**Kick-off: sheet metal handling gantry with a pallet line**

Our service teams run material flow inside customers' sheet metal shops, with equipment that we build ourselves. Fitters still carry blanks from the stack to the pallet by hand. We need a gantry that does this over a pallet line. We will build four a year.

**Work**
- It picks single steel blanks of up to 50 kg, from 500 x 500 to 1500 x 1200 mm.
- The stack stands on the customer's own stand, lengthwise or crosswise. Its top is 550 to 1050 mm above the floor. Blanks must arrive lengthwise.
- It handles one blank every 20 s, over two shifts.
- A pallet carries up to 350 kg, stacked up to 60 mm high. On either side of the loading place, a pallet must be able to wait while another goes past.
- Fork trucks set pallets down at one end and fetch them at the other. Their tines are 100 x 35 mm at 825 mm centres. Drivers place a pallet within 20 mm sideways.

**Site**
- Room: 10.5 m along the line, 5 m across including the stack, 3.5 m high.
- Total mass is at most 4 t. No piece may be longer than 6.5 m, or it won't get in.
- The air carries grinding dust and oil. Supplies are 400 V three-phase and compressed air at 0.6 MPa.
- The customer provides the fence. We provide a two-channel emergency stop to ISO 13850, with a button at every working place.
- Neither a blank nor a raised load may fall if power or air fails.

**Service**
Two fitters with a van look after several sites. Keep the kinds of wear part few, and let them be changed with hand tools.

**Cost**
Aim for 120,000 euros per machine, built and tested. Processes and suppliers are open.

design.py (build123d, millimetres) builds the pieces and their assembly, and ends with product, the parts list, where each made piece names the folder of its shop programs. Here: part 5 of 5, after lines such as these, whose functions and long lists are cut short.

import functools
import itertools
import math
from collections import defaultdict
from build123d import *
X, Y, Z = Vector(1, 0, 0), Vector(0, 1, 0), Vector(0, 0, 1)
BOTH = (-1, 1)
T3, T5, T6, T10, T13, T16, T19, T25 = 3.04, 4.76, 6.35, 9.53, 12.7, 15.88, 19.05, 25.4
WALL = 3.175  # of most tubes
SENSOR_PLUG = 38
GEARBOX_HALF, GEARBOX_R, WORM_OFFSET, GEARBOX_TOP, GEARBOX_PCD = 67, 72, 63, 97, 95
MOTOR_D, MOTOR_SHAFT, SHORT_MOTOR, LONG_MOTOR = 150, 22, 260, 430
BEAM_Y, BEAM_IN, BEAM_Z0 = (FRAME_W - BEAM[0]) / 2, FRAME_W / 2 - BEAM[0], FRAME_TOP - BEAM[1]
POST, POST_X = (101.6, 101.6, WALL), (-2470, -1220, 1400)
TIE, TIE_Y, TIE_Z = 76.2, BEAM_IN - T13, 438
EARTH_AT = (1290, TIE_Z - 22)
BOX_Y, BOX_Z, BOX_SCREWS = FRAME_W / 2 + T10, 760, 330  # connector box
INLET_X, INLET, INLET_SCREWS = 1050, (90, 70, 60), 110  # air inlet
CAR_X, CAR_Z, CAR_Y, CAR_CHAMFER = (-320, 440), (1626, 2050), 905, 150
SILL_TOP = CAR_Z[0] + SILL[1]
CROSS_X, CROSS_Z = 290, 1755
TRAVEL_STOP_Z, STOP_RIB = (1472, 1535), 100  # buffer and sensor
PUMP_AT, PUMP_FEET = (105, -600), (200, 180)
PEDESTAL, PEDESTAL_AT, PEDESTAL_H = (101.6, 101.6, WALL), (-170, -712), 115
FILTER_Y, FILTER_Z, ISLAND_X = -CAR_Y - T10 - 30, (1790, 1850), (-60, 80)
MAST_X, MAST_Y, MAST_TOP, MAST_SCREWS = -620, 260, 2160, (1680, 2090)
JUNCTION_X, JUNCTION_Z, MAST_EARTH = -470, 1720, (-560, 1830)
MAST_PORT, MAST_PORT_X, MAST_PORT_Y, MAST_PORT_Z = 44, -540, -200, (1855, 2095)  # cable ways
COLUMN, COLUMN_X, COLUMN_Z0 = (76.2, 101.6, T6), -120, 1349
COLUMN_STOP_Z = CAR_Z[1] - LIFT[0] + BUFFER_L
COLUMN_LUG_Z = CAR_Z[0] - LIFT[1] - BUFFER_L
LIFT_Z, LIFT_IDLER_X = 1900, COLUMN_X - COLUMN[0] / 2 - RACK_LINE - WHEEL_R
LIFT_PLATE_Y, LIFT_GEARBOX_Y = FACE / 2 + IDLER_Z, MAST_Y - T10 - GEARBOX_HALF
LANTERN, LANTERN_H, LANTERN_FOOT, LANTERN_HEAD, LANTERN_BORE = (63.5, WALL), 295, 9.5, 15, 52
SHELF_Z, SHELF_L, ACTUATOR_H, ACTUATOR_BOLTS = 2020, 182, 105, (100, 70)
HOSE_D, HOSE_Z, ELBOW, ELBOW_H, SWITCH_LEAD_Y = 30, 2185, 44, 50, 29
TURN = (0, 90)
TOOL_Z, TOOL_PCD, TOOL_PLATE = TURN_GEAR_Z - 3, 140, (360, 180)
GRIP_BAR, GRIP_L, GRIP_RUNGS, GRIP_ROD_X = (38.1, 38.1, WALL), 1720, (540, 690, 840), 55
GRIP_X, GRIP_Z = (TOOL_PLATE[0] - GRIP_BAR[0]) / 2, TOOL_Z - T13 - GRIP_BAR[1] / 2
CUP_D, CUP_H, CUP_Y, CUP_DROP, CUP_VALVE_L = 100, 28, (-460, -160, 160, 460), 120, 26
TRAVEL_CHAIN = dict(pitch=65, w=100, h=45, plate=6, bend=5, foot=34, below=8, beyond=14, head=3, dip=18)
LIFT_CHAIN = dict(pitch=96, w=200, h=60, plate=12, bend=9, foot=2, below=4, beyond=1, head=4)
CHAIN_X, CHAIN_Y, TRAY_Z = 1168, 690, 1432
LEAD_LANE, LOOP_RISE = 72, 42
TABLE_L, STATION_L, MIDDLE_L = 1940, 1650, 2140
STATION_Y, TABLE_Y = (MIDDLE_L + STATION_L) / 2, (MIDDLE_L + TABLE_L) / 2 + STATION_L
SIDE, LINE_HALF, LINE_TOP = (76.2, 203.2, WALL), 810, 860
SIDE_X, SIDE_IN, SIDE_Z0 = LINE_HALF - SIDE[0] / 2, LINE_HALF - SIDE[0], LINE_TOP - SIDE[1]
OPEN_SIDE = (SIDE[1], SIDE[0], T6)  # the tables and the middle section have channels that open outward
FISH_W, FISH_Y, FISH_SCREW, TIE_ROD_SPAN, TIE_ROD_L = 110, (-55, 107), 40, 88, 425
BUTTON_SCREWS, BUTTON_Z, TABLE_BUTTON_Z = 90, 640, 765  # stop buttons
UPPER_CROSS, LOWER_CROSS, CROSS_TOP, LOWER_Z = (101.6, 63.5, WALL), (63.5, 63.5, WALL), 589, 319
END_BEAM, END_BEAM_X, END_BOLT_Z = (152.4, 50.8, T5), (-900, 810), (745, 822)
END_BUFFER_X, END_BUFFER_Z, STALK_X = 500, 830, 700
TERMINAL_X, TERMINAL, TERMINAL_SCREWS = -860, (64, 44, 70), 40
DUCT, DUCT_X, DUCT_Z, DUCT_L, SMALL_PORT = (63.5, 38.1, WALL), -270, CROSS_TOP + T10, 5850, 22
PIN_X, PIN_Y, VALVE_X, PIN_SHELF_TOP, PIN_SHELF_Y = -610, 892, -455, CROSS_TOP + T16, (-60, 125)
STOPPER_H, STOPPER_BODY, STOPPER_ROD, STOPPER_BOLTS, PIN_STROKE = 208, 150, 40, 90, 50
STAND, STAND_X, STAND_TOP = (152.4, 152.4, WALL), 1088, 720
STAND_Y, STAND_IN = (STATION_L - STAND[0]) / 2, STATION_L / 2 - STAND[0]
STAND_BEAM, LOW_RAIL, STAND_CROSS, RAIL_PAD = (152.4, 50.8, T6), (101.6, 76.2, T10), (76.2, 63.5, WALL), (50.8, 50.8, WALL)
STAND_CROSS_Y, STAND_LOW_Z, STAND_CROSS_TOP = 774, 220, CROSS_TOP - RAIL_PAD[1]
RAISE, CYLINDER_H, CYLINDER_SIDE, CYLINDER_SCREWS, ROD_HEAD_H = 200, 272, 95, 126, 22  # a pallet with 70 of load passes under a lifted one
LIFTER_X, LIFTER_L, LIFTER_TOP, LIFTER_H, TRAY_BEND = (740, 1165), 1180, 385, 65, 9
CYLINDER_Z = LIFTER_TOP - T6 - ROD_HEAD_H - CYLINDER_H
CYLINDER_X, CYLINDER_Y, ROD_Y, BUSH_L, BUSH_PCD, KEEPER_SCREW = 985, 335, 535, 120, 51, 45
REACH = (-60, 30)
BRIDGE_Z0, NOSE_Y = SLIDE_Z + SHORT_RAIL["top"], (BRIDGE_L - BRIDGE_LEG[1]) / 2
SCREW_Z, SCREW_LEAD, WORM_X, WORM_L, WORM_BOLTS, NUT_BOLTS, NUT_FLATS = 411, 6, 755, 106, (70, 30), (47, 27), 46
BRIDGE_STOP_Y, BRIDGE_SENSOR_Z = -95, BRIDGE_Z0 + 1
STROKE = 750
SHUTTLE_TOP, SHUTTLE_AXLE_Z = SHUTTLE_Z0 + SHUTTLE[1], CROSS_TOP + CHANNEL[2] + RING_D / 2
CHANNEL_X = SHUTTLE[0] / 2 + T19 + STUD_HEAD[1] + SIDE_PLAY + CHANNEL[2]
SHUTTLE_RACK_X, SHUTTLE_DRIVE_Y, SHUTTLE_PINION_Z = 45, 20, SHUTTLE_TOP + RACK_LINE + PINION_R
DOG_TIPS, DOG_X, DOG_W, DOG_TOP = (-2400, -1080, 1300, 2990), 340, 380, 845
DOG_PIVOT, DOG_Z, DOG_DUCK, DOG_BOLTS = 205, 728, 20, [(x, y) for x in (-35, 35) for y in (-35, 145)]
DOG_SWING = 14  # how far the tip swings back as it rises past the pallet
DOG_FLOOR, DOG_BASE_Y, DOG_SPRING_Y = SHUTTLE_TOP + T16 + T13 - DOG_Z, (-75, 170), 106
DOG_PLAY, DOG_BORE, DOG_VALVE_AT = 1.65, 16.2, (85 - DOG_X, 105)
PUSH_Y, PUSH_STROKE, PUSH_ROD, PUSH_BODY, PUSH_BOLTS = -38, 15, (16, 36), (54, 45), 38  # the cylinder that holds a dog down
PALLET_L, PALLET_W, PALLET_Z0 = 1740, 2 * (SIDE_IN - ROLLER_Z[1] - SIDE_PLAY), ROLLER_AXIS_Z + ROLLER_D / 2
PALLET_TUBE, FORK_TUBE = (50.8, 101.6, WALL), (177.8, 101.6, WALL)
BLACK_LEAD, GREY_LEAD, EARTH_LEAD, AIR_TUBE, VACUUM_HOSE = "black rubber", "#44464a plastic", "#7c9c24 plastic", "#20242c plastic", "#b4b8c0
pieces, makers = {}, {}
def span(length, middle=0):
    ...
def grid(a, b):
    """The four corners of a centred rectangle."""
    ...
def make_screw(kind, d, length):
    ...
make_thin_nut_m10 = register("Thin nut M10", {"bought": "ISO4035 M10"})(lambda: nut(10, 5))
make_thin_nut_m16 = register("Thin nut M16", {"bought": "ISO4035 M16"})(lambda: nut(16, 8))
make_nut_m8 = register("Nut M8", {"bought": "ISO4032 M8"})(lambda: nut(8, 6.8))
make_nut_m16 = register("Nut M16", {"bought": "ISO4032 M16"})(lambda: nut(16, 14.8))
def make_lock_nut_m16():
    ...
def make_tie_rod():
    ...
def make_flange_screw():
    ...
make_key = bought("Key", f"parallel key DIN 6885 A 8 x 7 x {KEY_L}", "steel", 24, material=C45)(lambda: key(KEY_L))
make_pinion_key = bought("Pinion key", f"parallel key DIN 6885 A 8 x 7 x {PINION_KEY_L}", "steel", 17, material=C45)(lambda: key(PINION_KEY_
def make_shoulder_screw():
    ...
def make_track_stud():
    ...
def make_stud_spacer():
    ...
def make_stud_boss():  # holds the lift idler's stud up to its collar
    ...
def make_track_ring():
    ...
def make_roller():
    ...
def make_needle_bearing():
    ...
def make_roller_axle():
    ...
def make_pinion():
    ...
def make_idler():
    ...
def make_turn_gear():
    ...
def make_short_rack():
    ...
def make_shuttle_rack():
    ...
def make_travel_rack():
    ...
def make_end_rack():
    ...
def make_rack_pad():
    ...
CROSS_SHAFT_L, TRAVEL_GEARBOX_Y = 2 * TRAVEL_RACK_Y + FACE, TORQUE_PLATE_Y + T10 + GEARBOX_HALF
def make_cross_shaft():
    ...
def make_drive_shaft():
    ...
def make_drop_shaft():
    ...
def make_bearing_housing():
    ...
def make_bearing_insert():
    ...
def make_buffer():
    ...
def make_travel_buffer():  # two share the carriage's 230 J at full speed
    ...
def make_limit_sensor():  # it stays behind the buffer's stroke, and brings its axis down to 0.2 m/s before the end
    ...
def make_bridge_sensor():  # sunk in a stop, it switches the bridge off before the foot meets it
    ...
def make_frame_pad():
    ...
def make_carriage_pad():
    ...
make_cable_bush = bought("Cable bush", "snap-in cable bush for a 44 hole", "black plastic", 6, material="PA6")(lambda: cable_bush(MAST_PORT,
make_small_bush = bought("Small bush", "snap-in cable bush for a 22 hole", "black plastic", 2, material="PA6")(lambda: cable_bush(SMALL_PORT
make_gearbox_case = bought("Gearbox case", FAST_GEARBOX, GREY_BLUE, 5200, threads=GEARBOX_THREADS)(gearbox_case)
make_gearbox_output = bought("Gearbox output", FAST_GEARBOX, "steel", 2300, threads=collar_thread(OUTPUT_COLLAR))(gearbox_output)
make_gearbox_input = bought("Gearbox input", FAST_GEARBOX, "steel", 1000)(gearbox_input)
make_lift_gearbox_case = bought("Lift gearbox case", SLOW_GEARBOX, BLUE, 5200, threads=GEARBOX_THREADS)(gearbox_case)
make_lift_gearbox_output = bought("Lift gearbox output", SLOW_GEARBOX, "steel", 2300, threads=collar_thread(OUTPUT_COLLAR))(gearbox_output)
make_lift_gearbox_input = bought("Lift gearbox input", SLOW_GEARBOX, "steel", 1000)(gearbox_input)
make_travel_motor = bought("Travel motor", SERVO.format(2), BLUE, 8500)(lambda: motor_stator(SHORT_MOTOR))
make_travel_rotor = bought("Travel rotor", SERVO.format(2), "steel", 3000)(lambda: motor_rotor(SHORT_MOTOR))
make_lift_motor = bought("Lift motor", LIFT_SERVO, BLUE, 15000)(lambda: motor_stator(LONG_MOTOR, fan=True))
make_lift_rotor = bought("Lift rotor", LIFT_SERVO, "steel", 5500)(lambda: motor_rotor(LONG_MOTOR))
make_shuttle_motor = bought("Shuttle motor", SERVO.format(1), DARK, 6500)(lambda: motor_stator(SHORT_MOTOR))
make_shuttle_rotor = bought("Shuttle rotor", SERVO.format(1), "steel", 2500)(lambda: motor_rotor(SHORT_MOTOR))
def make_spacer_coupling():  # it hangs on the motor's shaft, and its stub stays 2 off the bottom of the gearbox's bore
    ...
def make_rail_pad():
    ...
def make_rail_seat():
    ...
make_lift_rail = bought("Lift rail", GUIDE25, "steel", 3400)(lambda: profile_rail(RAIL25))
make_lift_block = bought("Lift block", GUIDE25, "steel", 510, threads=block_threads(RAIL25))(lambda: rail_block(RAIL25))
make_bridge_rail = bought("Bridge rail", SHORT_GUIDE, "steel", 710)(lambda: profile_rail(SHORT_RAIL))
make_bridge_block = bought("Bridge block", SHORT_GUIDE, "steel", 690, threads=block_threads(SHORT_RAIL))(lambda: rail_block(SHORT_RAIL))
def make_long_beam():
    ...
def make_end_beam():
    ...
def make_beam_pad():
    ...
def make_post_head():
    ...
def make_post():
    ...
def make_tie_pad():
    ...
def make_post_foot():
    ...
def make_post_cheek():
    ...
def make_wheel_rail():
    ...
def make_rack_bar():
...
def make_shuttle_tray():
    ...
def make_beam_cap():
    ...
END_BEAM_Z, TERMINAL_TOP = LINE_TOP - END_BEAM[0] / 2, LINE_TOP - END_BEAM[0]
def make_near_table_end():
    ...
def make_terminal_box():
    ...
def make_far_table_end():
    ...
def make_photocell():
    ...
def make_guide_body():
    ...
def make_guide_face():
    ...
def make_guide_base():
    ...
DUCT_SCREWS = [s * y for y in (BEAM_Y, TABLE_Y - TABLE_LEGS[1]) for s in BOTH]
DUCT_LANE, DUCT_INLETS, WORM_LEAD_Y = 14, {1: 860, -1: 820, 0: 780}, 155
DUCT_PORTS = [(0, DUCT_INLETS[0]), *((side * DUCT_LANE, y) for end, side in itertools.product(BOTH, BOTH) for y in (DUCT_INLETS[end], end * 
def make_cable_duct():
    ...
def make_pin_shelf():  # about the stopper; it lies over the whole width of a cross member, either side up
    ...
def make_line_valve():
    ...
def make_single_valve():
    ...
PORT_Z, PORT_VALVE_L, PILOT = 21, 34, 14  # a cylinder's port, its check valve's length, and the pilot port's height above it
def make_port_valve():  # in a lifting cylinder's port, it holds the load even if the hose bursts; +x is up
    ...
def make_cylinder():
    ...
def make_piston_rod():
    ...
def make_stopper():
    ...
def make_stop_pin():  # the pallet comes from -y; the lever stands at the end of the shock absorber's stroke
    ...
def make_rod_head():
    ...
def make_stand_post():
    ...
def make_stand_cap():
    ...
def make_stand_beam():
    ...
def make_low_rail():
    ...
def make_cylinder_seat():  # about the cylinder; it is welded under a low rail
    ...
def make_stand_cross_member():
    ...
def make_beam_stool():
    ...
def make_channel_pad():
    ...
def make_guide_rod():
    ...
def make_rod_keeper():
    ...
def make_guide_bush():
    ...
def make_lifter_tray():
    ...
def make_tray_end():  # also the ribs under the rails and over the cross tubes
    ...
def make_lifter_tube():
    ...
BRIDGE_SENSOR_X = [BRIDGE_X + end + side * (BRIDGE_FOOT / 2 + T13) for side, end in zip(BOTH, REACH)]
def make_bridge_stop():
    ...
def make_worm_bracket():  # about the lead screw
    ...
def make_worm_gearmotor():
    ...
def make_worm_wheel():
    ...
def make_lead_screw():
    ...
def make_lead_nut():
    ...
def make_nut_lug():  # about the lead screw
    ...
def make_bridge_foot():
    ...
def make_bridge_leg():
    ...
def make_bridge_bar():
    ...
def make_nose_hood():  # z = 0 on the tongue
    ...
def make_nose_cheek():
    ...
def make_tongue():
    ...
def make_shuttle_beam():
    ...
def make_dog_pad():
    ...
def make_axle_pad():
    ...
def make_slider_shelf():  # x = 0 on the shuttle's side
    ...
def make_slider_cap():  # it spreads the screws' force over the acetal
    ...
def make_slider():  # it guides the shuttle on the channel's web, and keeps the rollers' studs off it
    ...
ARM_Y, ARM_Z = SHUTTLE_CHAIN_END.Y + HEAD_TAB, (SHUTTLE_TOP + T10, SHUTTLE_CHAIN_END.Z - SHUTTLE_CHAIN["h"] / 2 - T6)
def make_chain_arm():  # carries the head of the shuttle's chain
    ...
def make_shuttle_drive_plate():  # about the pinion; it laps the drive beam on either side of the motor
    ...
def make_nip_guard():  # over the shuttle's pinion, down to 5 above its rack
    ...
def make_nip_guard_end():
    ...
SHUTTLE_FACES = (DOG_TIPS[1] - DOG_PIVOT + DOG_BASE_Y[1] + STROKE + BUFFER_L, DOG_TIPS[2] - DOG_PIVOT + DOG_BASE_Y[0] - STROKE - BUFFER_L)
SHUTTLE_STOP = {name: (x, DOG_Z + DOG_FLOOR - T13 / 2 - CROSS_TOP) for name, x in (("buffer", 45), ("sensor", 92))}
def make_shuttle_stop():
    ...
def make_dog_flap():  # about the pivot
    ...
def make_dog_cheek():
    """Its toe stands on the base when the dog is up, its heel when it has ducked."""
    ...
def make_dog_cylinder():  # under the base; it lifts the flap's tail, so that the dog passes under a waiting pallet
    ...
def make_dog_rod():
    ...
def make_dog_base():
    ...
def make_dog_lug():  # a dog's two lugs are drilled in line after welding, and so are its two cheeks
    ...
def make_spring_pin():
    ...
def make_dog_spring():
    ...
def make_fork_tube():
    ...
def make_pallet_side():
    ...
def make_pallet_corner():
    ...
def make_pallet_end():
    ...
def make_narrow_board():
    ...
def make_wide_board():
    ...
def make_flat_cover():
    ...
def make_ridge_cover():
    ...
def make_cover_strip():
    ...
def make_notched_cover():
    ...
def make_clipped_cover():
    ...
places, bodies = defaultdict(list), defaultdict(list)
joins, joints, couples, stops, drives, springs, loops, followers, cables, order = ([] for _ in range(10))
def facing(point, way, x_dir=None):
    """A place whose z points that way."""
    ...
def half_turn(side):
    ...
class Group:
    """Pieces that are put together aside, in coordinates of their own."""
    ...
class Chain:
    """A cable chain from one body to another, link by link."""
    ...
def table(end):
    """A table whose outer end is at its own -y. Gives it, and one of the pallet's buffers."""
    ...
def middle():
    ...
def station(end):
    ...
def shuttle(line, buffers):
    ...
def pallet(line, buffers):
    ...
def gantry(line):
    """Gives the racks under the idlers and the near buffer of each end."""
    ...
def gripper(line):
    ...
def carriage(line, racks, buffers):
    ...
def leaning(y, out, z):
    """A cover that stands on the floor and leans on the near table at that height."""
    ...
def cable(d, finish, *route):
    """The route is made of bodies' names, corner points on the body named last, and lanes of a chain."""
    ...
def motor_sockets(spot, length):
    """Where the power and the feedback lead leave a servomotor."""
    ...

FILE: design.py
def gantry_cables():
    """From the top of the connector box, through the travel chain, to the carriage."""
    sockets = (Vector(POST_X[2] + x, BOX_Y + y, BOX_Z + BOX_H / 2 + SOCKET_H) for x, y in SOCKETS)
    air = Vector(INLET_X + INLET[0] / 2, TIE_Y + INLET[1] / 2, TIE_Z)
    riser_x, turn_x, deck = 1540, CAR_X[0] - 30, SILL_TOP + T6
    lift = motor_sockets(Pos(LIFT_MOTOR_X, LIFT_GEARBOX_Y, LIFT_Z + GEARBOX_TOP + LANTERN_H), LONG_MOTOR)
    travel = motor_sockets(Pos(CROSS_X - WORM_OFFSET, TRAVEL_GEARBOX_Y, CROSS_Z + GEARBOX_TOP), SHORT_MOTOR)
    inlet = Vector(HOOP_LINE[-1][0] - 78, FILTER_Y, sum(FILTER_Z) / 2 + 12)
    up_mast = lambda s, k: [(turn_x, 280 + k, 1800 + k), (turn_x, 280 + k, 2290), s - Z * 90, s]
    to_motor = lambda y, s, k: [(150 + k, y, 1735), (150 + k, 480 + k, 1735), (s.X, 480 + k, 1862 - k), (s.X, s.Y, 1862 - k), s]
    across = lambda y, z, k: [(100 + k, y, 1760), (100 + k, 560 + k, 1760), (372, 560 + k, z)]
    leads = [  # diameter, finish, lane, height to which it climbs on the carriage, and the rest of its way
        (10, GREY_LEAD, -37, 1750, lambda y: [(JUNCTION_X + 50, 480, 1750), (JUNCTION_X + 50, MAST_Y + 90, 1750)]),
        (10, AIR_TUBE, -25, 1760, lambda y: [*across(y, 1850, 0), (372, -840, 1850), (285, -840, inlet.Z), (285, inlet.Y, inlet.Z), inlet]),
        (10, BLACK_LEAD, -13, 1760, lambda y: [*across(y, 1872, 14), (372, PUMP_AT[1], 1872), (PUMP_AT[0] + 150, PUMP_AT[1], 1872)]),
        (12, BLACK_LEAD, 0, 1800, lambda y: up_mast(lift[0], 0)),
        (8, BLACK_LEAD, 12, 1814, lambda y: up_mast(lift[1], 14)),
        (12, BLACK_LEAD, 24, 1735, lambda y: to_motor(y, travel[0], 0)),
        (8, BLACK_LEAD, 36, 1735, lambda y: to_motor(y, travel[1], 14))]
    for k, (d, finish, lane, z, rest) in enumerate(leads):
        y, under = CHAIN_Y + lane, 1240 + 14 * k
        if finish == AIR_TUBE:
            start = [air, (1320, air.Y, air.Z), (1320, air.Y, under), (1320, y, under)]
        else:
            start = [socket := next(sockets), (socket.X, socket.Y, under), (riser_x, socket.Y, under)]
        cable(d, finish, "frame", *start, (riser_x, y, under), (riser_x, y, CHAIN_Z),
              Chain.laid["travel chain"].lane(lane), "carriage", (turn_x, y, CHAIN_END.Z - 14), (turn_x, y, z), *rest(y))
    riser_x -= 16
    for side, x, socket in zip(BOTH, TRAVEL_FACES, sockets):
        plug, under = Vector(x + side * (T19 + SENSOR_PLUG), TRAVEL_STOP_Y - BEAM_IN, TRAVEL_STOP_Z[1]), BEAM_Z0 - 20 - 8 * side
        way = [(riser_x, -880, under), (plug.X - 50, -880, under), plug - X * 50] if side < 0 else [(riser_x, plug.Y, under), (riser_x, plug.Y, plug.Z)]
        cable(5, GREY_LEAD, "frame", socket, (socket.X, socket.Y, under), (riser_x, socket.Y, under), *way, plug)

    island_y, island_z, valve_z = MAST_PORT_Y, MAST_PORT_Z[1], MAST_PORT_Z[0]
    outlet = inlet - Z * 36
    cable(8, AIR_TUBE, "carriage", outlet, (230, outlet.Y, outlet.Z), (230, -800, 2000), (230, island_y, island_z), (ISLAND_X[1] - 11, island_y, island_z))
    suction, valve = Vector(PUMP_AT[0] - 145, PUMP_AT[1] - 15, deck + 90), Vector(*PEDESTAL_AT, valve_z)
    cable(12, BLACK_LEAD, "carriage", suction, suction - X * 45, (suction.X - 45, valve.Y, valve_z), valve + X * 27)
    box = lambda x, z: Vector(MAST_PORT_X + x, MAST_Y, JUNCTION_Z + z)
    cable(6, GREY_LEAD, "carriage", box(9, -9), box(9, -9) - Y * 465, (MAST_PORT_X + 9, island_y - 5, island_z - 12), (ISLAND_X[0] + 11, island_y - 5, island_z - 12))
    cable(5, GREY_LEAD, "carriage", box(9, 9), box(9, 9) - Y * 446, (MAST_PORT_X + 9, island_y + 14, valve_z + 8), (valve.X - 22, island_y + 14, valve_z + 8), valve + Vector(-22, 30, 8))
    lift_cables(valve, box)

    # Earth leads end in ring lugs under their screws' heads
    (x, z), y = EARTH_AT, BOX_Y + 36
    cable(5, EARTH_LEAD, "frame", (POST_X[2] - 80, y, BOX_Z - 100), (x, y, BOX_Z - 100), (x, TIE_Y + 3, BOX_Z - 100), (x, TIE_Y + 3, z + 5))
    cable(5, EARTH_LEAD, "carriage", *[(MAST_EARTH[0], MAST_Y + 3, z) for z in (JUNCTION_Z + 70, MAST_EARTH[1] - 5)])


def lift_cables(valve, box):
    """From the mast, through the lift chain, to the column and the gripper."""
    chain = Chain.laid["lift chain"]
    below = lambda lane, z: Vector(lane[0][1].X, lane[0][1].Y, z)
    beyond = lambda lane, z: Vector(lane[-1][1].X, lane[-1][1].Y, z)
    manifold = Vector(COLUMN_X + MANIFOLD_X, 0, TOOL_Z - T13)

    def down_column(y, bore_y, z):
        return [(COLUMN_X - 14, y, HOSE_Z), (COLUMN_X - 14, y, COLUMN_Z0 + 150), "gripper", (COLUMN_X, bore_y, COLUMN_Z0 + 20), (COLUMN_X, bore_y, z), (manifold.X + 18, bore_y, z)]

    lane = chain.lane(0)
    cable(HOSE_D, VACUUM_HOSE, "carriage", valve + Y * 30, (valve.X, MAST_PORT_Y - 4, valve.Z), (LOOP_X, MAST_PORT_Y - 4, valve.Z), below(lane, valve.Z), lane,
          "lift", beyond(lane, HOSE_Z + ELBOW_H))
    cable(12, VACUUM_HOSE, "lift", (COLUMN_X + COLUMN[0] / 2 + ELBOW_SOCKET, 0, HOSE_Z), *down_column(0, 0, manifold.Z - 30))
    for side, port in zip(BOTH, (130, 220)):
        lane, y, z = chain.lane(LEAD_LANE + 7 * side, -8), MAST_PORT_Y + 7 * side, MAST_PORT_Z[1] + 3 + 4 * side
        cable(6, AIR_TUBE, "carriage", (ISLAND_X[0] + 11, y, z), (lane[0][1].X + 6, y, z), below(lane, z), lane,
              "lift", beyond(lane, 2215 + 5 * side), (port, -10, 2215 + 5 * side), (port, -10, SHELF_Z + 94))
    top, low = Vector(COLUMN_X, LUG_SENSOR_Y, COLUMN_STOP_Z + T13 + SENSOR_PLUG), Vector(COLUMN_X, LUG_SENSOR_Y, COLUMN_LUG_Z - T13 - SENSOR_PLUG)
    signals = [  # place in the mast's port, lane, and the way after the loop
        ((-9, -9), (-9, 2), lambda p: [p(HOSE_Z), (p(0).X, SWITCH_LEAD_Y, HOSE_Z), *down_column(SWITCH_LEAD_Y, 14, manifold.Z - 20)]),
        ((-9, 0), (0, 0), lambda p: [p(2170), (180, p(0).Y, 2170), (180, p(0).Y, SHELF_Z + 55), (180, 29, SHELF_Z + 55)]),
        ((-9, 9), (10, 2), lambda p: [p(low.Z - 45), low - Z * 45, low]),
        ((0, 0), (0, 10), lambda p: [p(2225), (5, 90, 2225), (5, 90, top.Z - 50), (5, top.Y, top.Z + 45), top + Z * 45, top])]
    for port, (y, z), rest in signals:
        lane, start = chain.lane(LEAD_LANE + y, z), box(*port)
        cable(5, GREY_LEAD, "carriage", start, start - Y * 90, below(lane, start.Z), lane, "lift", *rest(functools.partial(beyond, lane)))
    for side, y in itertools.product(BOTH, CUP_Y):
        port = manifold + Vector(9 * side, math.copysign(55, y), -12 if abs(y) < 200 else -30)
        stem = Vector(COLUMN_X + side * GRIP_X, y, GRIP_Z - GRIP_BAR[1] / 2 + 64)
        rise = stem.X - side * 52
        across = [(rise, y, port.Z)] if side > 0 else []
        cable(6, AIR_TUBE, "gripper", port, (port.X, y, port.Z), *across, (rise, y, stem.Z + 28), stem + Z * 28, stem)

def line_cables():
    """From the bottom of the connector box, over the right tie, to the line."""
    trunks = []
    for x, y in SOCKETS:
        socket, out, z = Vector(POST_X[2] + x, BOX_Y + y, BOX_Z - BOX_H / 2 - SOCKET_H), y / 2, 508 - 0.4 * x
        trunks.append(("frame", socket, (socket.X, socket.Y, z), (1260 - out, socket.Y, z), (1260 - out, 841 + out, z)))
    socket, plug = trunks.pop(0)[1], Vector(INLET_X, TIE_Y + INLET[1], TIE_Z)
    cable(5, GREY_LEAD, "frame", socket, (socket.X, socket.Y, 560), (plug.X, socket.Y, 560), (plug.X, socket.Y, plug.Z), plug)
    air = plug + Vector(0, -12, INLET[2] / 2)

    def trunk(x, finish=None):
        """Air comes from the inlet, a lead from the next free socket."""
        route = ("frame", air, (air.X, air.Y, 530), (air.X - 110, 891, 530)) if finish == AIR_TUBE else trunks.pop()
        return route, Vector(x, *route[-1][1:])

    spot = facing((CHANNEL_X + T16 + GEARBOX_HALF, SHUTTLE_DRIVE_Y - WORM_OFFSET, SHUTTLE_PINION_Z - GEARBOX_TOP), -Z, Y)
    for d, socket in zip((12, 8), motor_sockets(spot, SHORT_MOTOR)):
        route, p = trunk(socket.X)
        cable(d, BLACK_LEAD, *route, p, (p.X, 170, p.Z), (p.X, 170, socket.Z + 48), socket + Z * 48, socket)
    for side, y in zip(BOTH, SHUTTLE_FACES):
        route, p = trunk(345 + 6 * side)
        plug = Vector(CHANNEL_X + SHUTTLE_STOP["sensor"][0], y - side * (T13 + SENSOR_PLUG), CROSS_TOP + SHUTTLE_STOP["sensor"][1])
        turn = plug - Y * (30 * side)
        cable(5, GREY_LEAD, *route, p, (p.X, turn.Y, p.Z), (p.X, turn.Y, turn.Z), turn, plug)
    duct_z = DUCT_Z + 26
    for end, side in itertools.product(BOTH, BOTH):
        x, y, lifter = DUCT_X + side * DUCT_LANE, end * STATION_Y + side * WORM_LEAD_Y, f"{'far' if end > 0 else 'near'} lifter"
        route, p = trunk(-100)
        cable(10, BLACK_LEAD, *route, p, (x, DUCT_INLETS[end], p.Z), (x, DUCT_INLETS[end], duct_z), (x, y, duct_z),
              lifter, (x, y, 280), (side * 490, y, SCREW_Z - 40), (side * (WORM_X - 160), y, SCREW_Z - 40))
        at = lambda x, y, z: (side * x, end * STATION_Y + side * y, z)
        inner, outer, low = BRIDGE_SENSOR_X[0] - SENSOR_PLUG, BRIDGE_SENSOR_X[1] + SENSOR_PLUG, LIFTER_TOP + 4
        cable(5, GREY_LEAD, lifter, at(inner, BRIDGE_STOP_Y, BRIDGE_SENSOR_Z), at(WORM_X - 140, BRIDGE_STOP_Y, BRIDGE_SENSOR_Z), at(WORM_X - 140, WORM_LEAD_Y, BRIDGE_SENSOR_Z),
              at(WORM_X - 140, WORM_LEAD_Y, SCREW_Z - 8))
        cable(5, GREY_LEAD, lifter, at(outer, BRIDGE_STOP_Y, BRIDGE_SENSOR_Z), at(outer + 30, BRIDGE_STOP_Y, BRIDGE_SENSOR_Z), at(outer + 30, BRIDGE_STOP_Y - 55, low),
              at(WORM_X - 140, BRIDGE_STOP_Y - 55, low), at(WORM_X - 140, WORM_LEAD_Y - 35, low))
    route, p = trunk(-100)
    wall, eye = -TABLE_Y - TABLE_L / 2, LINE_TOP + 154
    flange, under, low = wall - T10 - END_BEAM[1] / 2, TERMINAL_TOP - 7, TERMINAL_TOP - TERMINAL[2]
    cable(5, GREY_LEAD, *route, p, (DUCT_X, DUCT_INLETS[0], p.Z), (DUCT_X, DUCT_INLETS[0], duct_z - 9), (DUCT_X, wall + 140, duct_z - 9), (DUCT_X, wall + 140, 565),
          (TERMINAL_X, wall + 140, 565), (TERMINAL_X, flange, 565), (TERMINAL_X, flange, low))
    cable(5, GREY_LEAD, "frame", (TERMINAL_X + TERMINAL[0] / 2, flange, under), (STALK_X, flange, under), (STALK_X, wall, under), (STALK_X, wall, eye), (STALK_X, flange + 11, eye))

    port_z, face = PIN_SHELF_TOP + 28, PIN_Y - 35
    for d, finish, x, end in ((6, GREY_LEAD, -18, -1), (6, GREY_LEAD, -18, 1), (10, AIR_TUBE, 18, 1)):
        route, p = trunk(VALVE_X + x, finish)
        cable(d, finish, *route, p, (p.X, end * 740, p.Z), (p.X, end * 740, port_z), (p.X, end * face, port_z))
    cable(10, AIR_TUBE, "frame", (VALVE_X, face, port_z), (VALVE_X, -face, port_z))
    for end in BOTH:
        valve, case = Vector(VALVE_X - 29, end * PIN_Y, port_z), PIN_X + 39
        cable(6, AIR_TUBE, "frame", valve, (case, valve.Y, port_z))
        for d, finish, y in ((6, AIR_TUBE, 16), (5, GREY_LEAD, -16)):
            cable(d, finish, "frame", valve + Y * y, valve + Vector(-45, y, 0), valve + Vector(-45, y, 100), (case, valve.Y + y, port_z + 100))
        inner = 2 * CYLINDER_X - CYLINDER_SIDE
        ports = grid(inner - 2 * PORT_VALVE_L, 2 * CYLINDER_Y)
        runs = [(8, AIR_TUBE, 11 * k - 11, x, y) for k, (x, y) in enumerate(ports)] + [(5, GREY_LEAD, -22, -inner / 2, -CYLINDER_Y - 20)]
        for d, finish, lane, x, y in runs:  # the air goes in through the check valves, under the pistons
            port, y, z = Vector(VALVE_X + lane, end * (PIN_Y + 35), port_z - 8), end * (STATION_Y + y), CYLINDER_Z + PORT_Z
            cable(d, finish, "frame", port, (port.X, end * 1050, port.Z), (port.X, end * 1050, z), (port.X, y, z), (x, y, z))
        for lane, (x, y) in zip((-24, -18, 24, 18), ports):  # the pilot tubes lie above them
            port, y, z = Vector(VALVE_X + lane, end * (PIN_Y + 35), port_z + 10), end * (STATION_Y + y), CYLINDER_Z + PORT_Z + PILOT
            cable(4, AIR_TUBE, "frame", port, (port.X, end * 1058, port.Z), (port.X, end * 1058, z), (port.X, y, z), (x, y, z))
        y = end * STATION_Y + PIN_Y  # on to the station's stop
        for d, finish, lane in ((8, AIR_TUBE, 8), (6, GREY_LEAD, -8)):
            port, x, riser = Vector(VALVE_X + lane, end * (PIN_Y + 35), port_z + 10), -VALVE_X - lane, y - 70
            way = [(port.X, riser, port.Z), (port.X, riser, 560 + lane), (x, riser, 560 + lane)] if end < 0 else [(port.X, 1066, port.Z), (port.X, 1066, 140 + lane), (x, 1066, 140 + lane), (x, riser, 140 + lane)]
            cable(d, finish, "frame", port, *way, (x, riser, port_z), (x, y - 20, port_z))
        for d, finish, lane in ((6, AIR_TUBE, -12), (6, AIR_TUBE, 0), (5, GREY_LEAD, 12)):
            cable(d, finish, "frame", (29 - VALVE_X, y + lane, port_z), (-case, y + lane, port_z))
    dog_cables(Vector(VALVE_X + 29, PIN_Y, port_z))
    button_cables(trunk(850), trunk(STAND_X + 200)[0][1])


def dog_cables(feed):
    """From the far line valve, through the shuttle's chain, from valve to valve along the shuttle, and to the dogs' cylinders."""
    valves = [Vector(DOG_X + DOG_VALVE_AT[0], tip - DOG_PIVOT + DOG_VALVE_AT[1], DOG_Z + DOG_FLOOR + 24) for tip in DOG_TIPS]
    for k, (d, finish, x) in enumerate(((8, AIR_TUBE, -60), (6, GREY_LEAD, -69))):
        low = SHUTTLE_TOP + 4.5
        arrive = lambda valve, way: [(x, valve.Y - way * 130, low), (x, valve.Y - way * (8 + 12 * k), valve.Z), valve - Vector(20, way * (8 + 12 * k), 0)]
        for way, first, second in ((-1, valves[1], valves[0]), (1, valves[2], valves[3])):
            n = 2 * k + (way > 0)
            lane, port, turn = Chain.laid["shuttle chain"].lane(16 * n - 24), feed + Y * (11 * n - 22), ARM_Y + 50 + 12 * n
            lane_x, head_z = lane[0][1].X, SHUTTLE_CHAIN_END.Z
            cable(d, finish, "frame", port, (lane_x, port.Y, port.Z), (lane_x, 700, port.Z), (lane_x, 560, SHUTTLE_CHAIN_Z), lane,
                  "shuttle", (lane_x, turn, head_z), (x, turn, head_z), (x, turn, low), *arrive(first, way))
            cable(d, finish, "shuttle", *arrive(first, -way)[::-1], *arrive(second, way))
    for valve, (d, finish, lane) in itertools.product(valves, ((6, AIR_TUBE, 8), (5, GREY_LEAD, -8))):
        pivot, under = valve.Y - DOG_VALVE_AT[1], DOG_Z + DOG_FLOOR - T13 - 12
        x, back, y = valve.X + lane, pivot + DOG_BASE_Y[0] - 22, pivot + PUSH_Y - lane
        cable(d, finish, "shuttle", (x, valve.Y - 29, valve.Z), (x, back, valve.Z), (x, back, under), (x, y, under), (DOG_X - PUSH_BODY[0] / 2, y, under))


def button_cables(near, far):
    """Two loops, each through the stop buttons of a station and a table."""
    low, side, (route, p) = BUTTON_Z - 90, STAND_X + STAND[0] / 2 + 4, near
    for end in BOTH:
        y, first = end * STATION_Y + STATION_L / 2 + T10 + GLAND_Y, end * STATION_Y - STAND_Y
        gland = lambda x: [(x, y, low), (x, y, BUTTON_Z - BUTTON[0] / 2)]
        if end < 0:
            rest = SIDE_Z0 + OPEN_SIDE[2] + 3.5
            way = [*route, p, (p.X, 780, rest), (SIDE_X + 20, 700, rest), (SIDE_X + 20, -900, rest), (p.X, -960, rest), (p.X + 60, y, low)]
            on = [(-side, y, low), (-side, y - 100, STAND_TOP - 25), (-side, first - 120, STAND_TOP - 25)]
        else:
            way = ["frame", far, (far.X, far.Y, low), (side, far.Y, low), (side, first, STAND_TOP - 25), (side, y - 100, STAND_TOP - 25), (side, y, low)]
            on = [(-STAND_X - GLAND_X, y + 50, low)]
        cable(6, GREY_LEAD, *way, *gland(STAND_X + GLAND_X))
        cable(6, GREY_LEAD, "frame", *gland(STAND_X - GLAND_X)[::-1], *gland(GLAND_X - STAND_X))
        x, button = -SIDE_IN - OPEN_SIDE[2] - T10 - GLAND_Y, end * (TABLE_Y - GLAND_X)
        cable(6, GREY_LEAD, "frame", *gland(-STAND_X - GLAND_X)[::-1], *on, (-LINE_HALF - 60, end * 2820, 690), (x, end * 2880, 690), (x, button, 690), (x, button, TABLE_BUTTON_Z - BUTTON[0] / 2))


def show():
    out, down, dip = -26 * TRAVEL_CHAIN["pitch"], -6 * LIFT_CHAIN["pitch"], -LIFT_CHAIN["pitch"]
    front = -TABLE_Y + PALLET_L / 2 - PALLET_TUBE[0]  # the faces that the dogs push
    pocket = -TABLE_Y - NOSE_Y - FORK_TUBE[0] / 2
    touch_at = lambda face, pallet_at, tip: face + pallet_at - tip - DOG_SWING
    first = STROKE - touch_at(front, 0, DOG_TIPS[0])
    second = first + STROKE - touch_at(pocket, first, DOG_TIPS[0])
    third = touch_at(pocket, second, DOG_TIPS[1])
    bridges = lambda word, at: {f"{word} {hand} bridge": at for hand in ("left", "right")}
    catches = {f"dog {k + 1} catch": PUSH_STROKE for k in range(len(DOG_TIPS))}
    stages = [
        (1.1, {"travel": out, "turn": TURN[1], "shuttle": -STROKE, "far stop": PIN_STROKE, **bridges("far", REACH[0])}),
        (0.3, {"lift": down / 3, "shuttle": STROKE - first}),
        (0.6, {"lift": down, "shuttle": STROKE, "pallet": first, "far lifter": RAISE}),
        (0.7, {"lift": 0, "shuttle": -STROKE}),
        (0.2, {"travel": out * 12 / 13, "shuttle": STROKE - second + first}),
        (0.6, {"travel": out * 6 / 13, "turn": TURN[1] / 2, "shuttle": STROKE, "pallet": second}),
        (0.7, {"travel": 0, "turn": 0, "shuttle": -STROKE}),
        (0.2, {"shuttle": third, "far pin": PIN_STROKE}),
        (0.6, {"shuttle": third + TABLE_Y - second, "pallet": TABLE_Y}),
        (0.5, {"lift": dip, "near pin": PIN_STROKE, "near stop": PIN_STROKE, **catches, **bridges("near", REACH[0])}),
        (0.6, {"lift": 0, "shuttle": STROKE, "near lifter": RAISE})]
    chains = [("travel", 1, out), ("lift", -1, -down), ("shuttle", 1, STROKE)]
    now, keys = {axis: 0 for _, goal in stages for axis in goal}, []
    for seconds, goal in stages:
        start, shares = dict(now), {0, 1}
        for axis, _, _ in chains:
            stride, (low, high) = 2 * Chain.laid[f"{axis} chain"].size["pitch"], sorted((start[axis], goal.get(axis, start[axis])))
            shares |= {round((k * stride - start[axis]) / (goal[axis] - start[axis]), 3) for k in range(math.floor(low / stride) + 1, math.ceil(high / stride))}
        for before, share in itertools.pairwise(sorted(shares)):
            now.update({axis: round(start[axis] + (at - start[axis]) * share, 3) for axis, at in goal.items()})
            move = dict(now)
            for axis, way, stroke in chains:
                move.update(Chain.laid[f"{axis} chain"].pose(way * now[axis], stroke))
            keys.append({"move": move, "seconds": round(seconds * (share - before), 4), "steady": True})
    return keys


def lay_out():
    line = Group("line")
    centre, shuttle_buffers = middle()
    line.fit(centre)
    pallet_buffers = []
    for end in BOTH:
        line.fit(station(end), Y * end, 300)
    for end in BOTH:
        frame, buffer = table(end)
        line.fit(frame, Y * end, 300)
        pallet_buffers.append(buffer)
    seams = [Pos(x, end * (STATION_Y - s * STATION_L / 2), 0) * half_turn(end * s) for x in span(2 * SIDE_X) for end in BOTH for s in BOTH]
    top, under = LINE_TOP + T10, STAND_CROSS_TOP - STAND_CROSS[1] - T10
    ties = lambda z: [(seam * Pos(x, y, z)).position for seam in seams for x, y in TIE_RODS]
    line.put("Fish plate", [seam * Pos(0, 0, LINE_TOP) for seam in seams], Z, 20)
    line.screws("Cap screw", 8, 25, [(seam * Pos(0, y, top)).position for seam in seams for y in span(2 * FISH_SCREW)], Z)
    line.put("Tie rod", ties((top + under + TIE_ROD_L) / 2), Z, TIE_ROD_L)
    line.put("Nut M8", ties(top), Z, 15)
    for seam in seams:
        out = X * math.copysign(1, seam.position.X)
        path = [-Z * 30, out * 115, Plane(seam).y_dir * -110, out * 600]
        line.put("Clamp plate", [seam * Pos(0, 0, under)], path)
        line.put("Nut M8", [facing((seam * Pos(x, y, under)).position, -Z) for x, y in TIE_RODS], path)
    duct = line.put("Cable duct", [Pos(DUCT_X, 0, DUCT_Z) * Rot(0, 0, 90)], Z, 400)[0]
    line.screws("Cap screw", 6, 12, [(DUCT_X, y, DUCT_Z + WALL) for y in DUCT_SCREWS], Z)
    line.bushes("Small bush", duct, [(DUCT_X + x, y, DUCT_Z + WALL) for x, y in DUCT_PORTS], Z)
    shuttle(line, shuttle_buffers)
    carriage(line, *gantry(line))
    gripper(line)
    pallet(line, pallet_buffers)
    for name, y, out, z in (("Notched cover", -4700, 170, 807.3), ("Clipped cover", -4110, 155, SIDE_Z0 + OPEN_SIDE[2])):
        line.put(name, [leaning(y, out, z)], X)
    order.extend(line.steps)
    gantry_cables()
    line_cables()


if __name__ == "__main__":
    lay_out()
    assembly = Compound(children=[
        *[at * make_middle_rail() for at in places["Middle rail"]],  # Middle rail
        *[at * make_leg() for at in places["Leg"]],  # Leg
        *[at * make_upper_cross_member() for at in places["Upper cross member"]],  # Upper cross member
        *[at * make_lower_cross_member() for at in places["Lower cross member"]],  # Lower cross member
        *[at * make_leg_foot() for at in places["Leg foot"]],  # Leg foot
        *[at * make_gusset() for at in places["Gusset"]],  # Gusset
        *[at * make_tie_pad() for at in places["Tie pad"]],  # Tie pad
        *[at * make_frame_pad() for at in places["Frame pad"]],  # Frame pad
        *[at * make_pin_shelf() for at in places["Pin shelf"]],  # Pin shelf
        *[at * make_drive_beam() for at in places["Drive beam"]],  # Drive beam
        *[at * make_shuttle_tray() for at in places["Shuttle tray"]],  # Shuttle tray
        *[at * make_middle_channel() for at in places["Middle channel"]],  # Middle channel
        *[at * make_middle_beam() for at in places["Middle beam"]],  # Middle beam
        *[at * make_fish_pad() for at in places["Fish pad"]],  # Fish pad
        *[at * make_shuttle_drive_plate() for at in places["Shuttle drive plate"]],  # Shuttle drive plate
        *[at * make_shuttle_stop() for at in places["Shuttle stop"]],  # Shuttle stop
        *[at * make_thin_nut_m16() for at in places["Thin nut M16"]],  # Thin nut M16
        *[at * make_roller() for at in places["Roller"]],  # Roller
        *[at * make_needle_bearing() for at in places["Needle bearing"]],  # Needle bearing
        *[at * make_roller_axle() for at in places["Roller axle"]],  # Roller axle
        *[at * make_nut_m16() for at in places["Nut M16"]],  # Nut M16
        *[at * make_buffer() for at in places["Buffer"]],  # Buffer
        *[at * make_limit_sensor() for at in places["Limit sensor"]],  # Limit sensor
        *[at * make_stopper() for at in places["Stopper"]],  # Stopper
        *[at * make_stop_pin() for at in places["Stop pin"]],  # Stop pin
        *[at * make_line_valve() for at in places["Line valve"]],  # Line valve
        *[at * make_single_valve() for at in places["Single valve"]],  # Single valve
        *[at * make_stand_cross_member() for at in places["Stand cross member"]],  # Stand cross member
        *[at * make_stand_post() for at in places["Stand post"]],  # Stand post
        *[at * make_low_rail() for at in places["Low rail"]],  # Low rail
        *[at * make_stand_beam() for at in places["Stand beam"]],  # Stand beam
        *[at * make_stand_cap() for at in places["Stand cap"]],  # Stand cap
        *[at * make_stand_foot() for at in places["Stand foot"]],  # Stand foot
        *[at * make_channel_pad() for at in places["Channel pad"]],  # Channel pad
        *[at * make_beam_stool() for at in places["Beam stool"]],  # Beam stool
        *[at * make_station_channel() for at in places["Station channel"]],  # Station channel
        *[at * make_station_beam() for at in places["Station beam"]],  # Station beam
        *[at * make_nut_bar() for at in places["Nut bar"]],  # Nut bar
        *[at * make_channel_collar() for at in places["Channel collar"]],  # Channel collar
        *[at * make_cylinder_seat() for at in places["Cylinder seat"]],  # Cylinder seat
        *[at * make_stop_button() for at in places["Stop button"]],  # Stop button
        *[at * make_cylinder() for at in places["Cylinder"]],  # Cylinder
        *[at * make_piston_rod() for at in places["Piston rod"]],  # Piston rod
        *[at * make_rod_head() for at in places["Rod head"]],  # Rod head
        *[at * make_port_valve() for at in places["Port valve"]],  # Port valve
        *[at * make_lifter_tube() for at in places["Lifter tube"]],  # Lifter tube
        *[at * make_lifter_tray() for at in places["Lifter tray"]],  # Lifter tray
        *[at * make_tray_end() for at in places["Tray end"]],  # Tray end
        *[at * make_rail_seat() for at in places["Rail seat"]],  # Rail seat
        *[at * make_worm_bracket() for at in places["Worm bracket"]],  # Worm bracket
        *[at * make_bridge_stop() for at in places["Bridge stop"]],  # Bridge stop
        *[at * make_guide_bush() for at in places["Guide bush"]],  # Guide bush
        *[at * make_bridge_rail() for at in places["Bridge rail"]],  # Bridge rail
        *[at * make_bridge_block() for at in places["Bridge block"]],  # Bridge block
        *[at * make_bridge_sensor() for at in places["Bridge sensor"]],  # Bridge sensor
        *[at * make_guide_rod() for at in places["Guide rod"]],  # Guide rod
        *[at * make_rod_keeper() for at in places["Rod keeper"]],  # Rod keeper
        *[at * make_worm_gearmotor() for at in places["Worm gearmotor"]],  # Worm gearmotor
        *[at * make_worm_wheel() for at in places["Worm wheel"]],  # Worm wheel
        *[at * make_bridge_foot() for at in places["Bridge foot"]],  # Bridge foot
        *[at * make_nut_lug() for at in places["Nut lug"]],  # Nut lug
        *[at * make_bridge_leg() for at in places["Bridge leg"]],  # Bridge leg
        *[at * make_bridge_bar() for at in places["Bridge bar"]],  # Bridge bar
        *[at * make_tongue() for at in places["Tongue"]],  # Tongue
        *[at * make_nose_cheek() for at in places["Nose cheek"]],  # Nose cheek
        *[at * make_nose_hood() for at in places["Nose hood"]],  # Nose hood
        *[at * make_lead_screw() for at in places["Lead screw"]],  # Lead screw
        *[at * make_lead_nut() for at in places["Lead nut"]],  # Lead nut
        *[at * make_lock_nut_m16() for at in places["Lock nut M16"]],  # Lock nut M16
        *[at * make_table_rail() for at in places["Table rail"]],  # Table rail
        *[at * make_table_channel() for at in places["Table channel"]],  # Table channel
        *[at * make_left_table_beam() for at in places["Left table beam"]],  # Left table beam
        *[at * make_right_table_beam() for at in places["Right table beam"]],  # Right table beam
        *[at * make_pallet_ramp() for at in places["Pallet ramp"]],  # Pallet ramp
        *[at * make_beam_cap() for at in places["Beam cap"]],  # Beam cap
        *[at * make_near_table_end() for at in places["Near table end"]],  # Near table end
        *[at * make_terminal_box() for at in places["Terminal box"]],  # Terminal box
        *[at * make_photocell() for at in places["Photocell"]],  # Photocell
        *[at * make_thin_nut_m10() for at in places["Thin nut M10"]],  # Thin nut M10
        *[at * make_far_table_end() for at in places["Far table end"]],  # Far table end
        *[at * make_guide_base() for at in places["Guide base"]],  # Guide base
        *[at * make_guide_body() for at in places["Guide body"]],  # Guide body
        *[at * make_guide_face() for at in places["Guide face"]],  # Guide face
        *[at * make_fish_plate() for at in places["Fish plate"]],  # Fish plate
        *[at * make_tie_rod() for at in places["Tie rod"]],  # Tie rod
        *[at * make_nut_m8() for at in places["Nut M8"]],  # Nut M8
        *[at * make_clamp_plate() for at in places["Clamp plate"]],  # Clamp plate
        *[at * make_cable_duct() for at in places["Cable duct"]],  # Cable duct
        *[at * make_small_bush() for at in places["Small bush"]],  # Small bush
        *[at * make_shuttle_beam() for at in places["Shuttle beam"]],  # Shuttle beam
        *[at * make_axle_pad() for at in places["Axle pad"]],  # Axle pad
        *[at * make_dog_pad() for at in places["Dog pad"]],  # Dog pad
        *[at * make_carriage_pad() for at in places["Carriage pad"]],  # Carriage pad
        *[at * make_slider_shelf() for at in places["Slider shelf"]],  # Slider shelf
        *[at * make_rack_pad() for at in places["Rack pad"]],  # Rack pad
        *[at * make_shuttle_rack() for at in places["Shuttle rack"]],  # Shuttle rack
        *[at * make_track_stud() for at in places["Track stud"]],  # Track stud
        *[at * make_track_ring() for at in places["Track ring"]],  # Track ring
        *[at * make_stud_spacer() for at in places["Stud spacer"]],  # Stud spacer
        *[at * make_slider() for at in places["Slider"]],  # Slider
        *[at * make_slider_cap() for at in places["Slider cap"]],  # Slider cap
        *[at * make_chain_arm() for at in places["Chain arm"]],  # Chain arm
        *[at * make_shuttle_chain_foot() for at in places["Shuttle chain foot"]],  # Shuttle chain foot
        *[at * make_travel_link() for at in places["Travel link"]],  # Travel link
        *[at * make_travel_chain_run() for at in places["Travel chain run"]],  # Travel chain run
        *[at * make_shuttle_chain_head() for at in places["Shuttle chain head"]],  # Shuttle chain head
        *[at * make_dog_base() for at in places["Dog base"]],  # Dog base
        *[at * make_dog_lug() for at in places["Dog lug"]],  # Dog lug
        *[at * make_spring_pin() for at in places["Spring pin"]],  # Spring pin
        *[at * make_dog_cylinder() for at in places["Dog cylinder"]],  # Dog cylinder
        *[at * make_dog_rod() for at in places["Dog rod"]],  # Dog rod
        *[at * make_dog_spring() for at in places["Dog spring"]],  # Dog spring
        *[at * make_dog_flap() for at in places["Dog flap"]],  # Dog flap
        *[at * make_dog_cheek() for at in places["Dog cheek"]],  # Dog cheek
        *[at * make_shoulder_screw() for at in places["Shoulder screw"]],  # Shoulder screw
        *[at * make_gearbox_case() for at in places["Gearbox case"]],  # Gearbox case
        *[at * make_gearbox_output() for at in places["Gearbox output"]],  # Gearbox output
        *[at * make_gearbox_input() for at in places["Gearbox input"]],  # Gearbox input
        *[at * make_shuttle_motor() for at in places["Shuttle motor"]],  # Shuttle motor
        *[at * make_shuttle_rotor() for at in places["Shuttle rotor"]],  # Shuttle rotor
        *[at * make_drive_shaft() for at in places["Drive shaft"]],  # Drive shaft
        *[at * make_key() for at in places["Key"]],  # Key
        *[at * make_pinion_key() for at in places["Pinion key"]],  # Pinion key
        *[at * make_pinion() for at in places["Pinion"]],  # Pinion
        *[at * make_nip_guard() for at in places["Nip guard"]],  # Nip guard
        *[at * make_nip_guard_end() for at in places["Nip guard end"]],  # Nip guard end
        *[at * make_post() for at in places["Post"]],  # Post
        *[at * make_post_foot() for at in places["Post foot"]],  # Post foot
        *[at * make_post_cheek() for at in places["Post cheek"]],  # Post cheek
        *[at * make_post_head() for at in places["Post head"]],  # Post head
        *[at * make_left_tie() for at in places["Left tie"]],  # Left tie
        *[at * make_right_tie() for at in places["Right tie"]],  # Right tie
        *[at * make_long_beam() for at in places["Long beam"]],  # Long beam
        *[at * make_end_beam() for at in places["End beam"]],  # End beam
        *[at * make_beam_pad() for at in places["Beam pad"]],  # Beam pad
        *[at * make_wheel_rail() for at in places["Wheel rail"]],  # Wheel rail
        *[at * make_rack_bar() for at in places["Rack bar"]],  # Rack bar
        *[at * make_lifting_eye() for at in places["Lifting eye"]],  # Lifting eye
        *[at * make_tray_arm() for at in places["Tray arm"]],  # Tray arm
        *[at * make_chain_tray() for at in places["Chain tray"]],  # Chain tray
        *[at * make_travel_stop() for at in places["Travel stop"]],  # Travel stop
        *[at * make_stop_rib() for at in places["Stop rib"]],  # Stop rib
        *[at * make_end_rack() for at in places["End rack"]],  # End rack
        *[at * make_flange_screw() for at in places["Flange screw"]],  # Flange screw
        *[at * make_travel_rack() for at in places["Travel rack"]],  # Travel rack
        *[at * make_travel_buffer() for at in places["Travel buffer"]],  # Travel buffer
        *[at * make_connector_box() for at in places["Connector box"]],  # Connector box
        *[at * make_air_inlet() for at in places["Air inlet"]],  # Air inlet
        *[at * make_travel_chain_foot() for at in places["Travel chain foot"]],  # Travel chain foot
        *[at * make_travel_chain_head() for at in places["Travel chain head"]],  # Travel chain head
        *[at * make_hoop_back() for at in places["Hoop back"]],  # Hoop back
        *[at * make_hoop_top() for at in places["Hoop top"]],  # Hoop top
        *[at * make_hoop_knee() for at in places["Hoop knee"]],  # Hoop knee
        *[at * make_hoop_front() for at in places["Hoop front"]],  # Hoop front
        *[at * make_axle_bar() for at in places["Axle bar"]],  # Axle bar
        *[at * make_stringer() for at in places["Stringer"]],  # Stringer
        *[at * make_top_stringer() for at in places["Top stringer"]],  # Top stringer
        *[at * make_sill() for at in places["Sill"]],  # Sill
        *[at * make_guide_plate() for at in places["Guide plate"]],  # Guide plate
        *[at * make_hoop_tie() for at in places["Hoop tie"]],  # Hoop tie
        *[at * make_drive_plate() for at in places["Drive plate"]],  # Drive plate
        *[at * make_hanger_plate() for at in places["Hanger plate"]],  # Hanger plate
        *[at * make_striker() for at in places["Striker"]],  # Striker
        *[at * make_torque_plate() for at in places["Torque plate"]],  # Torque plate
        *[at * make_deck() for at in places["Deck"]],  # Deck
        *[at * make_pedestal() for at in places["Pedestal"]],  # Pedestal
        *[at * make_pedestal_top() for at in places["Pedestal top"]],  # Pedestal top
        *[at * make_mast_front() for at in places["Mast front"]],  # Mast front
        *[at * make_lift_plate() for at in places["Lift plate"]],  # Lift plate
        *[at * make_stud_boss() for at in places["Stud boss"]],  # Stud boss
        *[at * make_mast_far_wall() for at in places["Mast far wall"]],  # Mast far wall
        *[at * make_mast_near_wall() for at in places["Mast near wall"]],  # Mast near wall
        *[at * make_mast_top() for at in places["Mast top"]],  # Mast top
        *[at * make_cable_bush() for at in places["Cable bush"]],  # Cable bush
        *[at * make_column_foot() for at in places["Column foot"]],  # Column foot
        *[at * make_column() for at in places["Column"]],  # Column
        *[at * make_column_cap() for at in places["Column cap"]],  # Column cap
        *[at * make_actuator_shelf() for at in places["Actuator shelf"]],  # Actuator shelf
        *[at * make_chain_bracket() for at in places["Chain bracket"]],  # Chain bracket
        *[at * make_column_lug() for at in places["Column lug"]],  # Column lug
        *[at * make_rail_pad() for at in places["Rail pad"]],  # Rail pad
        *[at * make_short_rack() for at in places["Short rack"]],  # Short rack
        *[at * make_lift_rail() for at in places["Lift rail"]],  # Lift rail
        *[at * make_lift_block() for at in places["Lift block"]],  # Lift block
        *[at * make_hose_elbow() for at in places["Hose elbow"]],  # Hose elbow
        *[at * make_slew_outer_ring() for at in places["Slew outer ring"]],  # Slew outer ring
        *[at * make_slew_inner_ring() for at in places["Slew inner ring"]],  # Slew inner ring
        *[at * make_turn_gear() for at in places["Turn gear"]],  # Turn gear
        *[at * make_bearing_housing() for at in places["Bearing housing"]],  # Bearing housing
        *[at * make_bearing_insert() for at in places["Bearing insert"]],  # Bearing insert
        *[at * make_turn_actuator() for at in places["Turn actuator"]],  # Turn actuator
        *[at * make_turn_actuator_hub() for at in places["Turn actuator hub"]],  # Turn actuator hub
        *[at * make_drop_shaft() for at in places["Drop shaft"]],  # Drop shaft
        *[at * make_block_shim() for at in places["Block shim"]],  # Block shim
        *[at * make_stop_plate() for at in places["Stop plate"]],  # Stop plate
        *[at * make_idler() for at in places["Idler"]],  # Idler
        *[at * make_lift_gearbox_case() for at in places["Lift gearbox case"]],  # Lift gearbox case

        *[at * make_lift_gearbox_output() for at in places["Lift gearbox output"]],  # Lift gearbox output
        *[at * make_lift_gearbox_input() for at in places["Lift gearbox input"]],  # Lift gearbox input
        *[at * make_lantern_foot() for at in places["Lantern foot"]],  # Lantern foot
        *[at * make_lantern_tube() for at in places["Lantern tube"]],  # Lantern tube
        *[at * make_lantern_head() for at in places["Lantern head"]],  # Lantern head
        *[at * make_lift_motor() for at in places["Lift motor"]],  # Lift motor
        *[at * make_lift_rotor() for at in places["Lift rotor"]],  # Lift rotor
        *[at * make_spacer_coupling() for at in places["Spacer coupling"]],  # Spacer coupling
        *[at * make_mast_cover() for at in places["Mast cover"]],  # Mast cover
        *[at * make_cross_shaft() for at in places["Cross shaft"]],  # Cross shaft
        *[at * make_travel_motor() for at in places["Travel motor"]],  # Travel motor
        *[at * make_travel_rotor() for at in places["Travel rotor"]],  # Travel rotor
        *[at * make_pinion_guard() for at in places["Pinion guard"]],  # Pinion guard
        *[at * make_vacuum_pump() for at in places["Vacuum pump"]],  # Vacuum pump
        *[at * make_vacuum_valve() for at in places["Vacuum valve"]],  # Vacuum valve
        *[at * make_air_filter() for at in places["Air filter"]],  # Air filter
        *[at * make_valve_island() for at in places["Valve island"]],  # Valve island
        *[at * make_junction_box() for at in places["Junction box"]],  # Junction box
        *[at * make_lift_chain_foot() for at in places["Lift chain foot"]],  # Lift chain foot
        *[at * make_lift_link() for at in places["Lift link"]],  # Lift link
        *[at * make_lift_chain_head() for at in places["Lift chain head"]],  # Lift chain head
        *[at * make_tool_plate() for at in places["Tool plate"]],  # Tool plate
        *[at * make_gripper_bar() for at in places["Gripper bar"]],  # Gripper bar
        *[at * make_gripper_rung() for at in places["Gripper rung"]],  # Gripper rung
        *[at * make_gripper_rod() for at in places["Gripper rod"]],  # Gripper rod
        *[at * make_cup_stem() for at in places["Cup stem"]],  # Cup stem
        *[at * make_cup_valve() for at in places["Cup valve"]],  # Cup valve
        *[at * make_cup() for at in places["Cup"]],  # Cup
        *[at * make_manifold() for at in places["Manifold"]],  # Manifold
        *[at * make_fork_tube() for at in places["Fork tube"]],  # Fork tube
        *[at * make_pallet_side() for at in places["Pallet side"]],  # Pallet side
        *[at * make_pallet_corner() for at in places["Pallet corner"]],  # Pallet corner
        *[at * make_pallet_end() for at in places["Pallet end"]],  # Pallet end
        *[at * make_narrow_board() for at in places["Narrow board"]],  # Narrow board
        *[at * make_wide_board() for at in places["Wide board"]],  # Wide board
        *[at * make_flat_cover() for at in places["Flat cover"]],  # Flat cover
        *[at * make_ridge_cover() for at in places["Ridge cover"]],  # Ridge cover
        *[at * make_cover_strip() for at in places["Cover strip"]],  # Cover strip
        *[at * make_notched_cover() for at in places["Notched cover"]],  # Notched cover
        *[at * make_clipped_cover() for at in places["Clipped cover"]],  # Clipped cover
        *[at * make_screw("Bolt", 8, 20) for at in places["Bolt M8x20"]],  # Bolt M8x20
        *[at * make_screw("Bolt", 8, 25) for at in places["Bolt M8x25"]],  # Bolt M8x25
        *[at * make_screw("Bolt", 8, 30) for at in places["Bolt M8x30"]],  # Bolt M8x30
        *[at * make_screw("Bolt", 10, 16) for at in places["Bolt M10x16"]],  # Bolt M10x16
        *[at * make_screw("Bolt", 10, 20) for at in places["Bolt M10x20"]],  # Bolt M10x20
        *[at * make_screw("Bolt", 10, 45) for at in places["Bolt M10x45"]],  # Bolt M10x45
        *[at * make_screw("Bolt", 12, 30) for at in places["Bolt M12x30"]],  # Bolt M12x30
        *[at * make_screw("Bolt", 14, 30) for at in places["Bolt M14x30"]],  # Bolt M14x30
        *[at * make_screw("Bolt", 16, 40) for at in places["Bolt M16x40"]],  # Bolt M16x40
        *[at * make_screw("Cap screw", 5, 10) for at in places["Cap screw M5x10"]],  # Cap screw M5x10
        *[at * make_screw("Cap screw", 5, 12) for at in places["Cap screw M5x12"]],  # Cap screw M5x12
        *[at * make_screw("Cap screw", 5, 25) for at in places["Cap screw M5x25"]],  # Cap screw M5x25
        *[at * make_screw("Cap screw", 5, 50) for at in places["Cap screw M5x50"]],  # Cap screw M5x50
        *[at * make_screw("Cap screw", 6, 10) for at in places["Cap screw M6x10"]],  # Cap screw M6x10
        *[at * make_screw("Cap screw", 6, 12) for at in places["Cap screw M6x12"]],  # Cap screw M6x12
        *[at * make_screw("Cap screw", 6, 16) for at in places["Cap screw M6x16"]],  # Cap screw M6x16
        *[at * make_screw("Cap screw", 6, 20) for at in places["Cap screw M6x20"]],  # Cap screw M6x20
        *[at * make_screw("Cap screw", 6, 25) for at in places["Cap screw M6x25"]],  # Cap screw M6x25
        *[at * make_screw("Cap screw", 8, 25) for at in places["Cap screw M8x25"]],  # Cap screw M8x25
        *[at * make_screw("Cap screw", 8, 35) for at in places["Cap screw M8x35"]],  # Cap screw M8x35
        *[at * make_screw("Cap screw", 10, 20) for at in places["Cap screw M10x20"]],  # Cap screw M10x20
        *[at * make_screw("Cap screw", 10, 25) for at in places["Cap screw M10x25"]],  # Cap screw M10x25
        *[at * make_screw("Flat screw", 6, 25) for at in places["Flat screw M6x25"]],  # Flat screw M6x25
        *[at * make_screw("Flat screw", 8, 45) for at in places["Flat screw M8x45"]],  # Flat screw M8x45
        *[at * make_screw("Set screw", 6, 5) for at in places["Set screw M6x5"]],  # Set screw M6x5
        *[at * make_screw("Set screw", 6, 8) for at in places["Set screw M6x8"]],  # Set screw M6x8
    ])

    product = {
        "name": "Sheet metal handling gantry with pallet line",
        "yearly": 4,
        "pieces": pieces,
        "bodies": {"frame": bodies.pop("frame"), **bodies},
        "joins": joins,  # axles, studs, nuts and the screws of what moves are also set with thread locker
        "joints": joints,
        "couples": couples,
        "stops": stops,
        "drives": drives,
        "springs": springs,
        "followers": followers,
        "loops": loops,
        "tools": [{"on": "Tool plate-1", "at": [COLUMN_X, 0, GRIP_Z - GRIP_BAR[1] / 2 - CUP_DROP], "payload_kg": 50}],
        "beside": ["Notched cover-1", "Clipped cover-1"],
        # The cabinet stands apart; every lead ends at the connector box. Its two-channel stop button is in series with those on the four stands
        #     and the two tables (two loops of 4 x 0.5), and each takes torque and brake supply off all drives.
        # The machine may run only inside a fence whose gate is in the same circuit
        # 400 V three-phase, fused at 25 A: three servo drives of 12 A peak behind 16 A breakers, for travel, lift and shuttle
        #     (a 4 x 1.5 + brake 2 x 0.75 lead and a feedback lead each); four inverters of 1.5 A behind 6 A breakers for the bridges
        #     (4 x 1 with pairs for the encoder and two end switches, through the duct); a contactor with a 1.6 A motor breaker for the pump (4 x 1).
        # Earth: each motor by a core of its lead; frame and line by a lead from the connector box to the right tie, and on through the bare seats
        #     of their bolted joints; the carriage by a core of the control lead and a lead from the junction box to the mast.
        # 24 V DC, fused at 5 A: the three brakes, 0.8 A each, from the drives' brake outputs.
        # 24 V DC, fused at 5 A: a control lead to the junction box, which feeds the valve island, both vacuum valves, vacuum switch, reed switches and lift sensors;
        #     a bus lead to each pair of line valves and on to the valves of the station stops and the dogs, with their cylinders' sensors;
        #     a lead to each travel and shuttle sensor.
        # A bridge closes only while its station's stop reports a pallet, and a lifter rises only while both of its bridges report an end.
        # Air, 0.6 MPa, through a dump valve that the stop buttons drop: to the filter, valve island and turn actuator; to the line valves, stoppers, lifters and dogs.
        #     A line valve opens the check valves in its lifter's cylinders only for lowering.
        # Vacuum, 60 kPa: pump, valve, hose in the lift chain, column, manifold, eight cups with a flow valve each.
        #     The manifold's own valve shuts off the outer four cups before a blank under 1.05 m long is picked.
        "cables": cables,
        "order": order,
        "show": show(),
        "spec": {"grams": 3400000},
    }
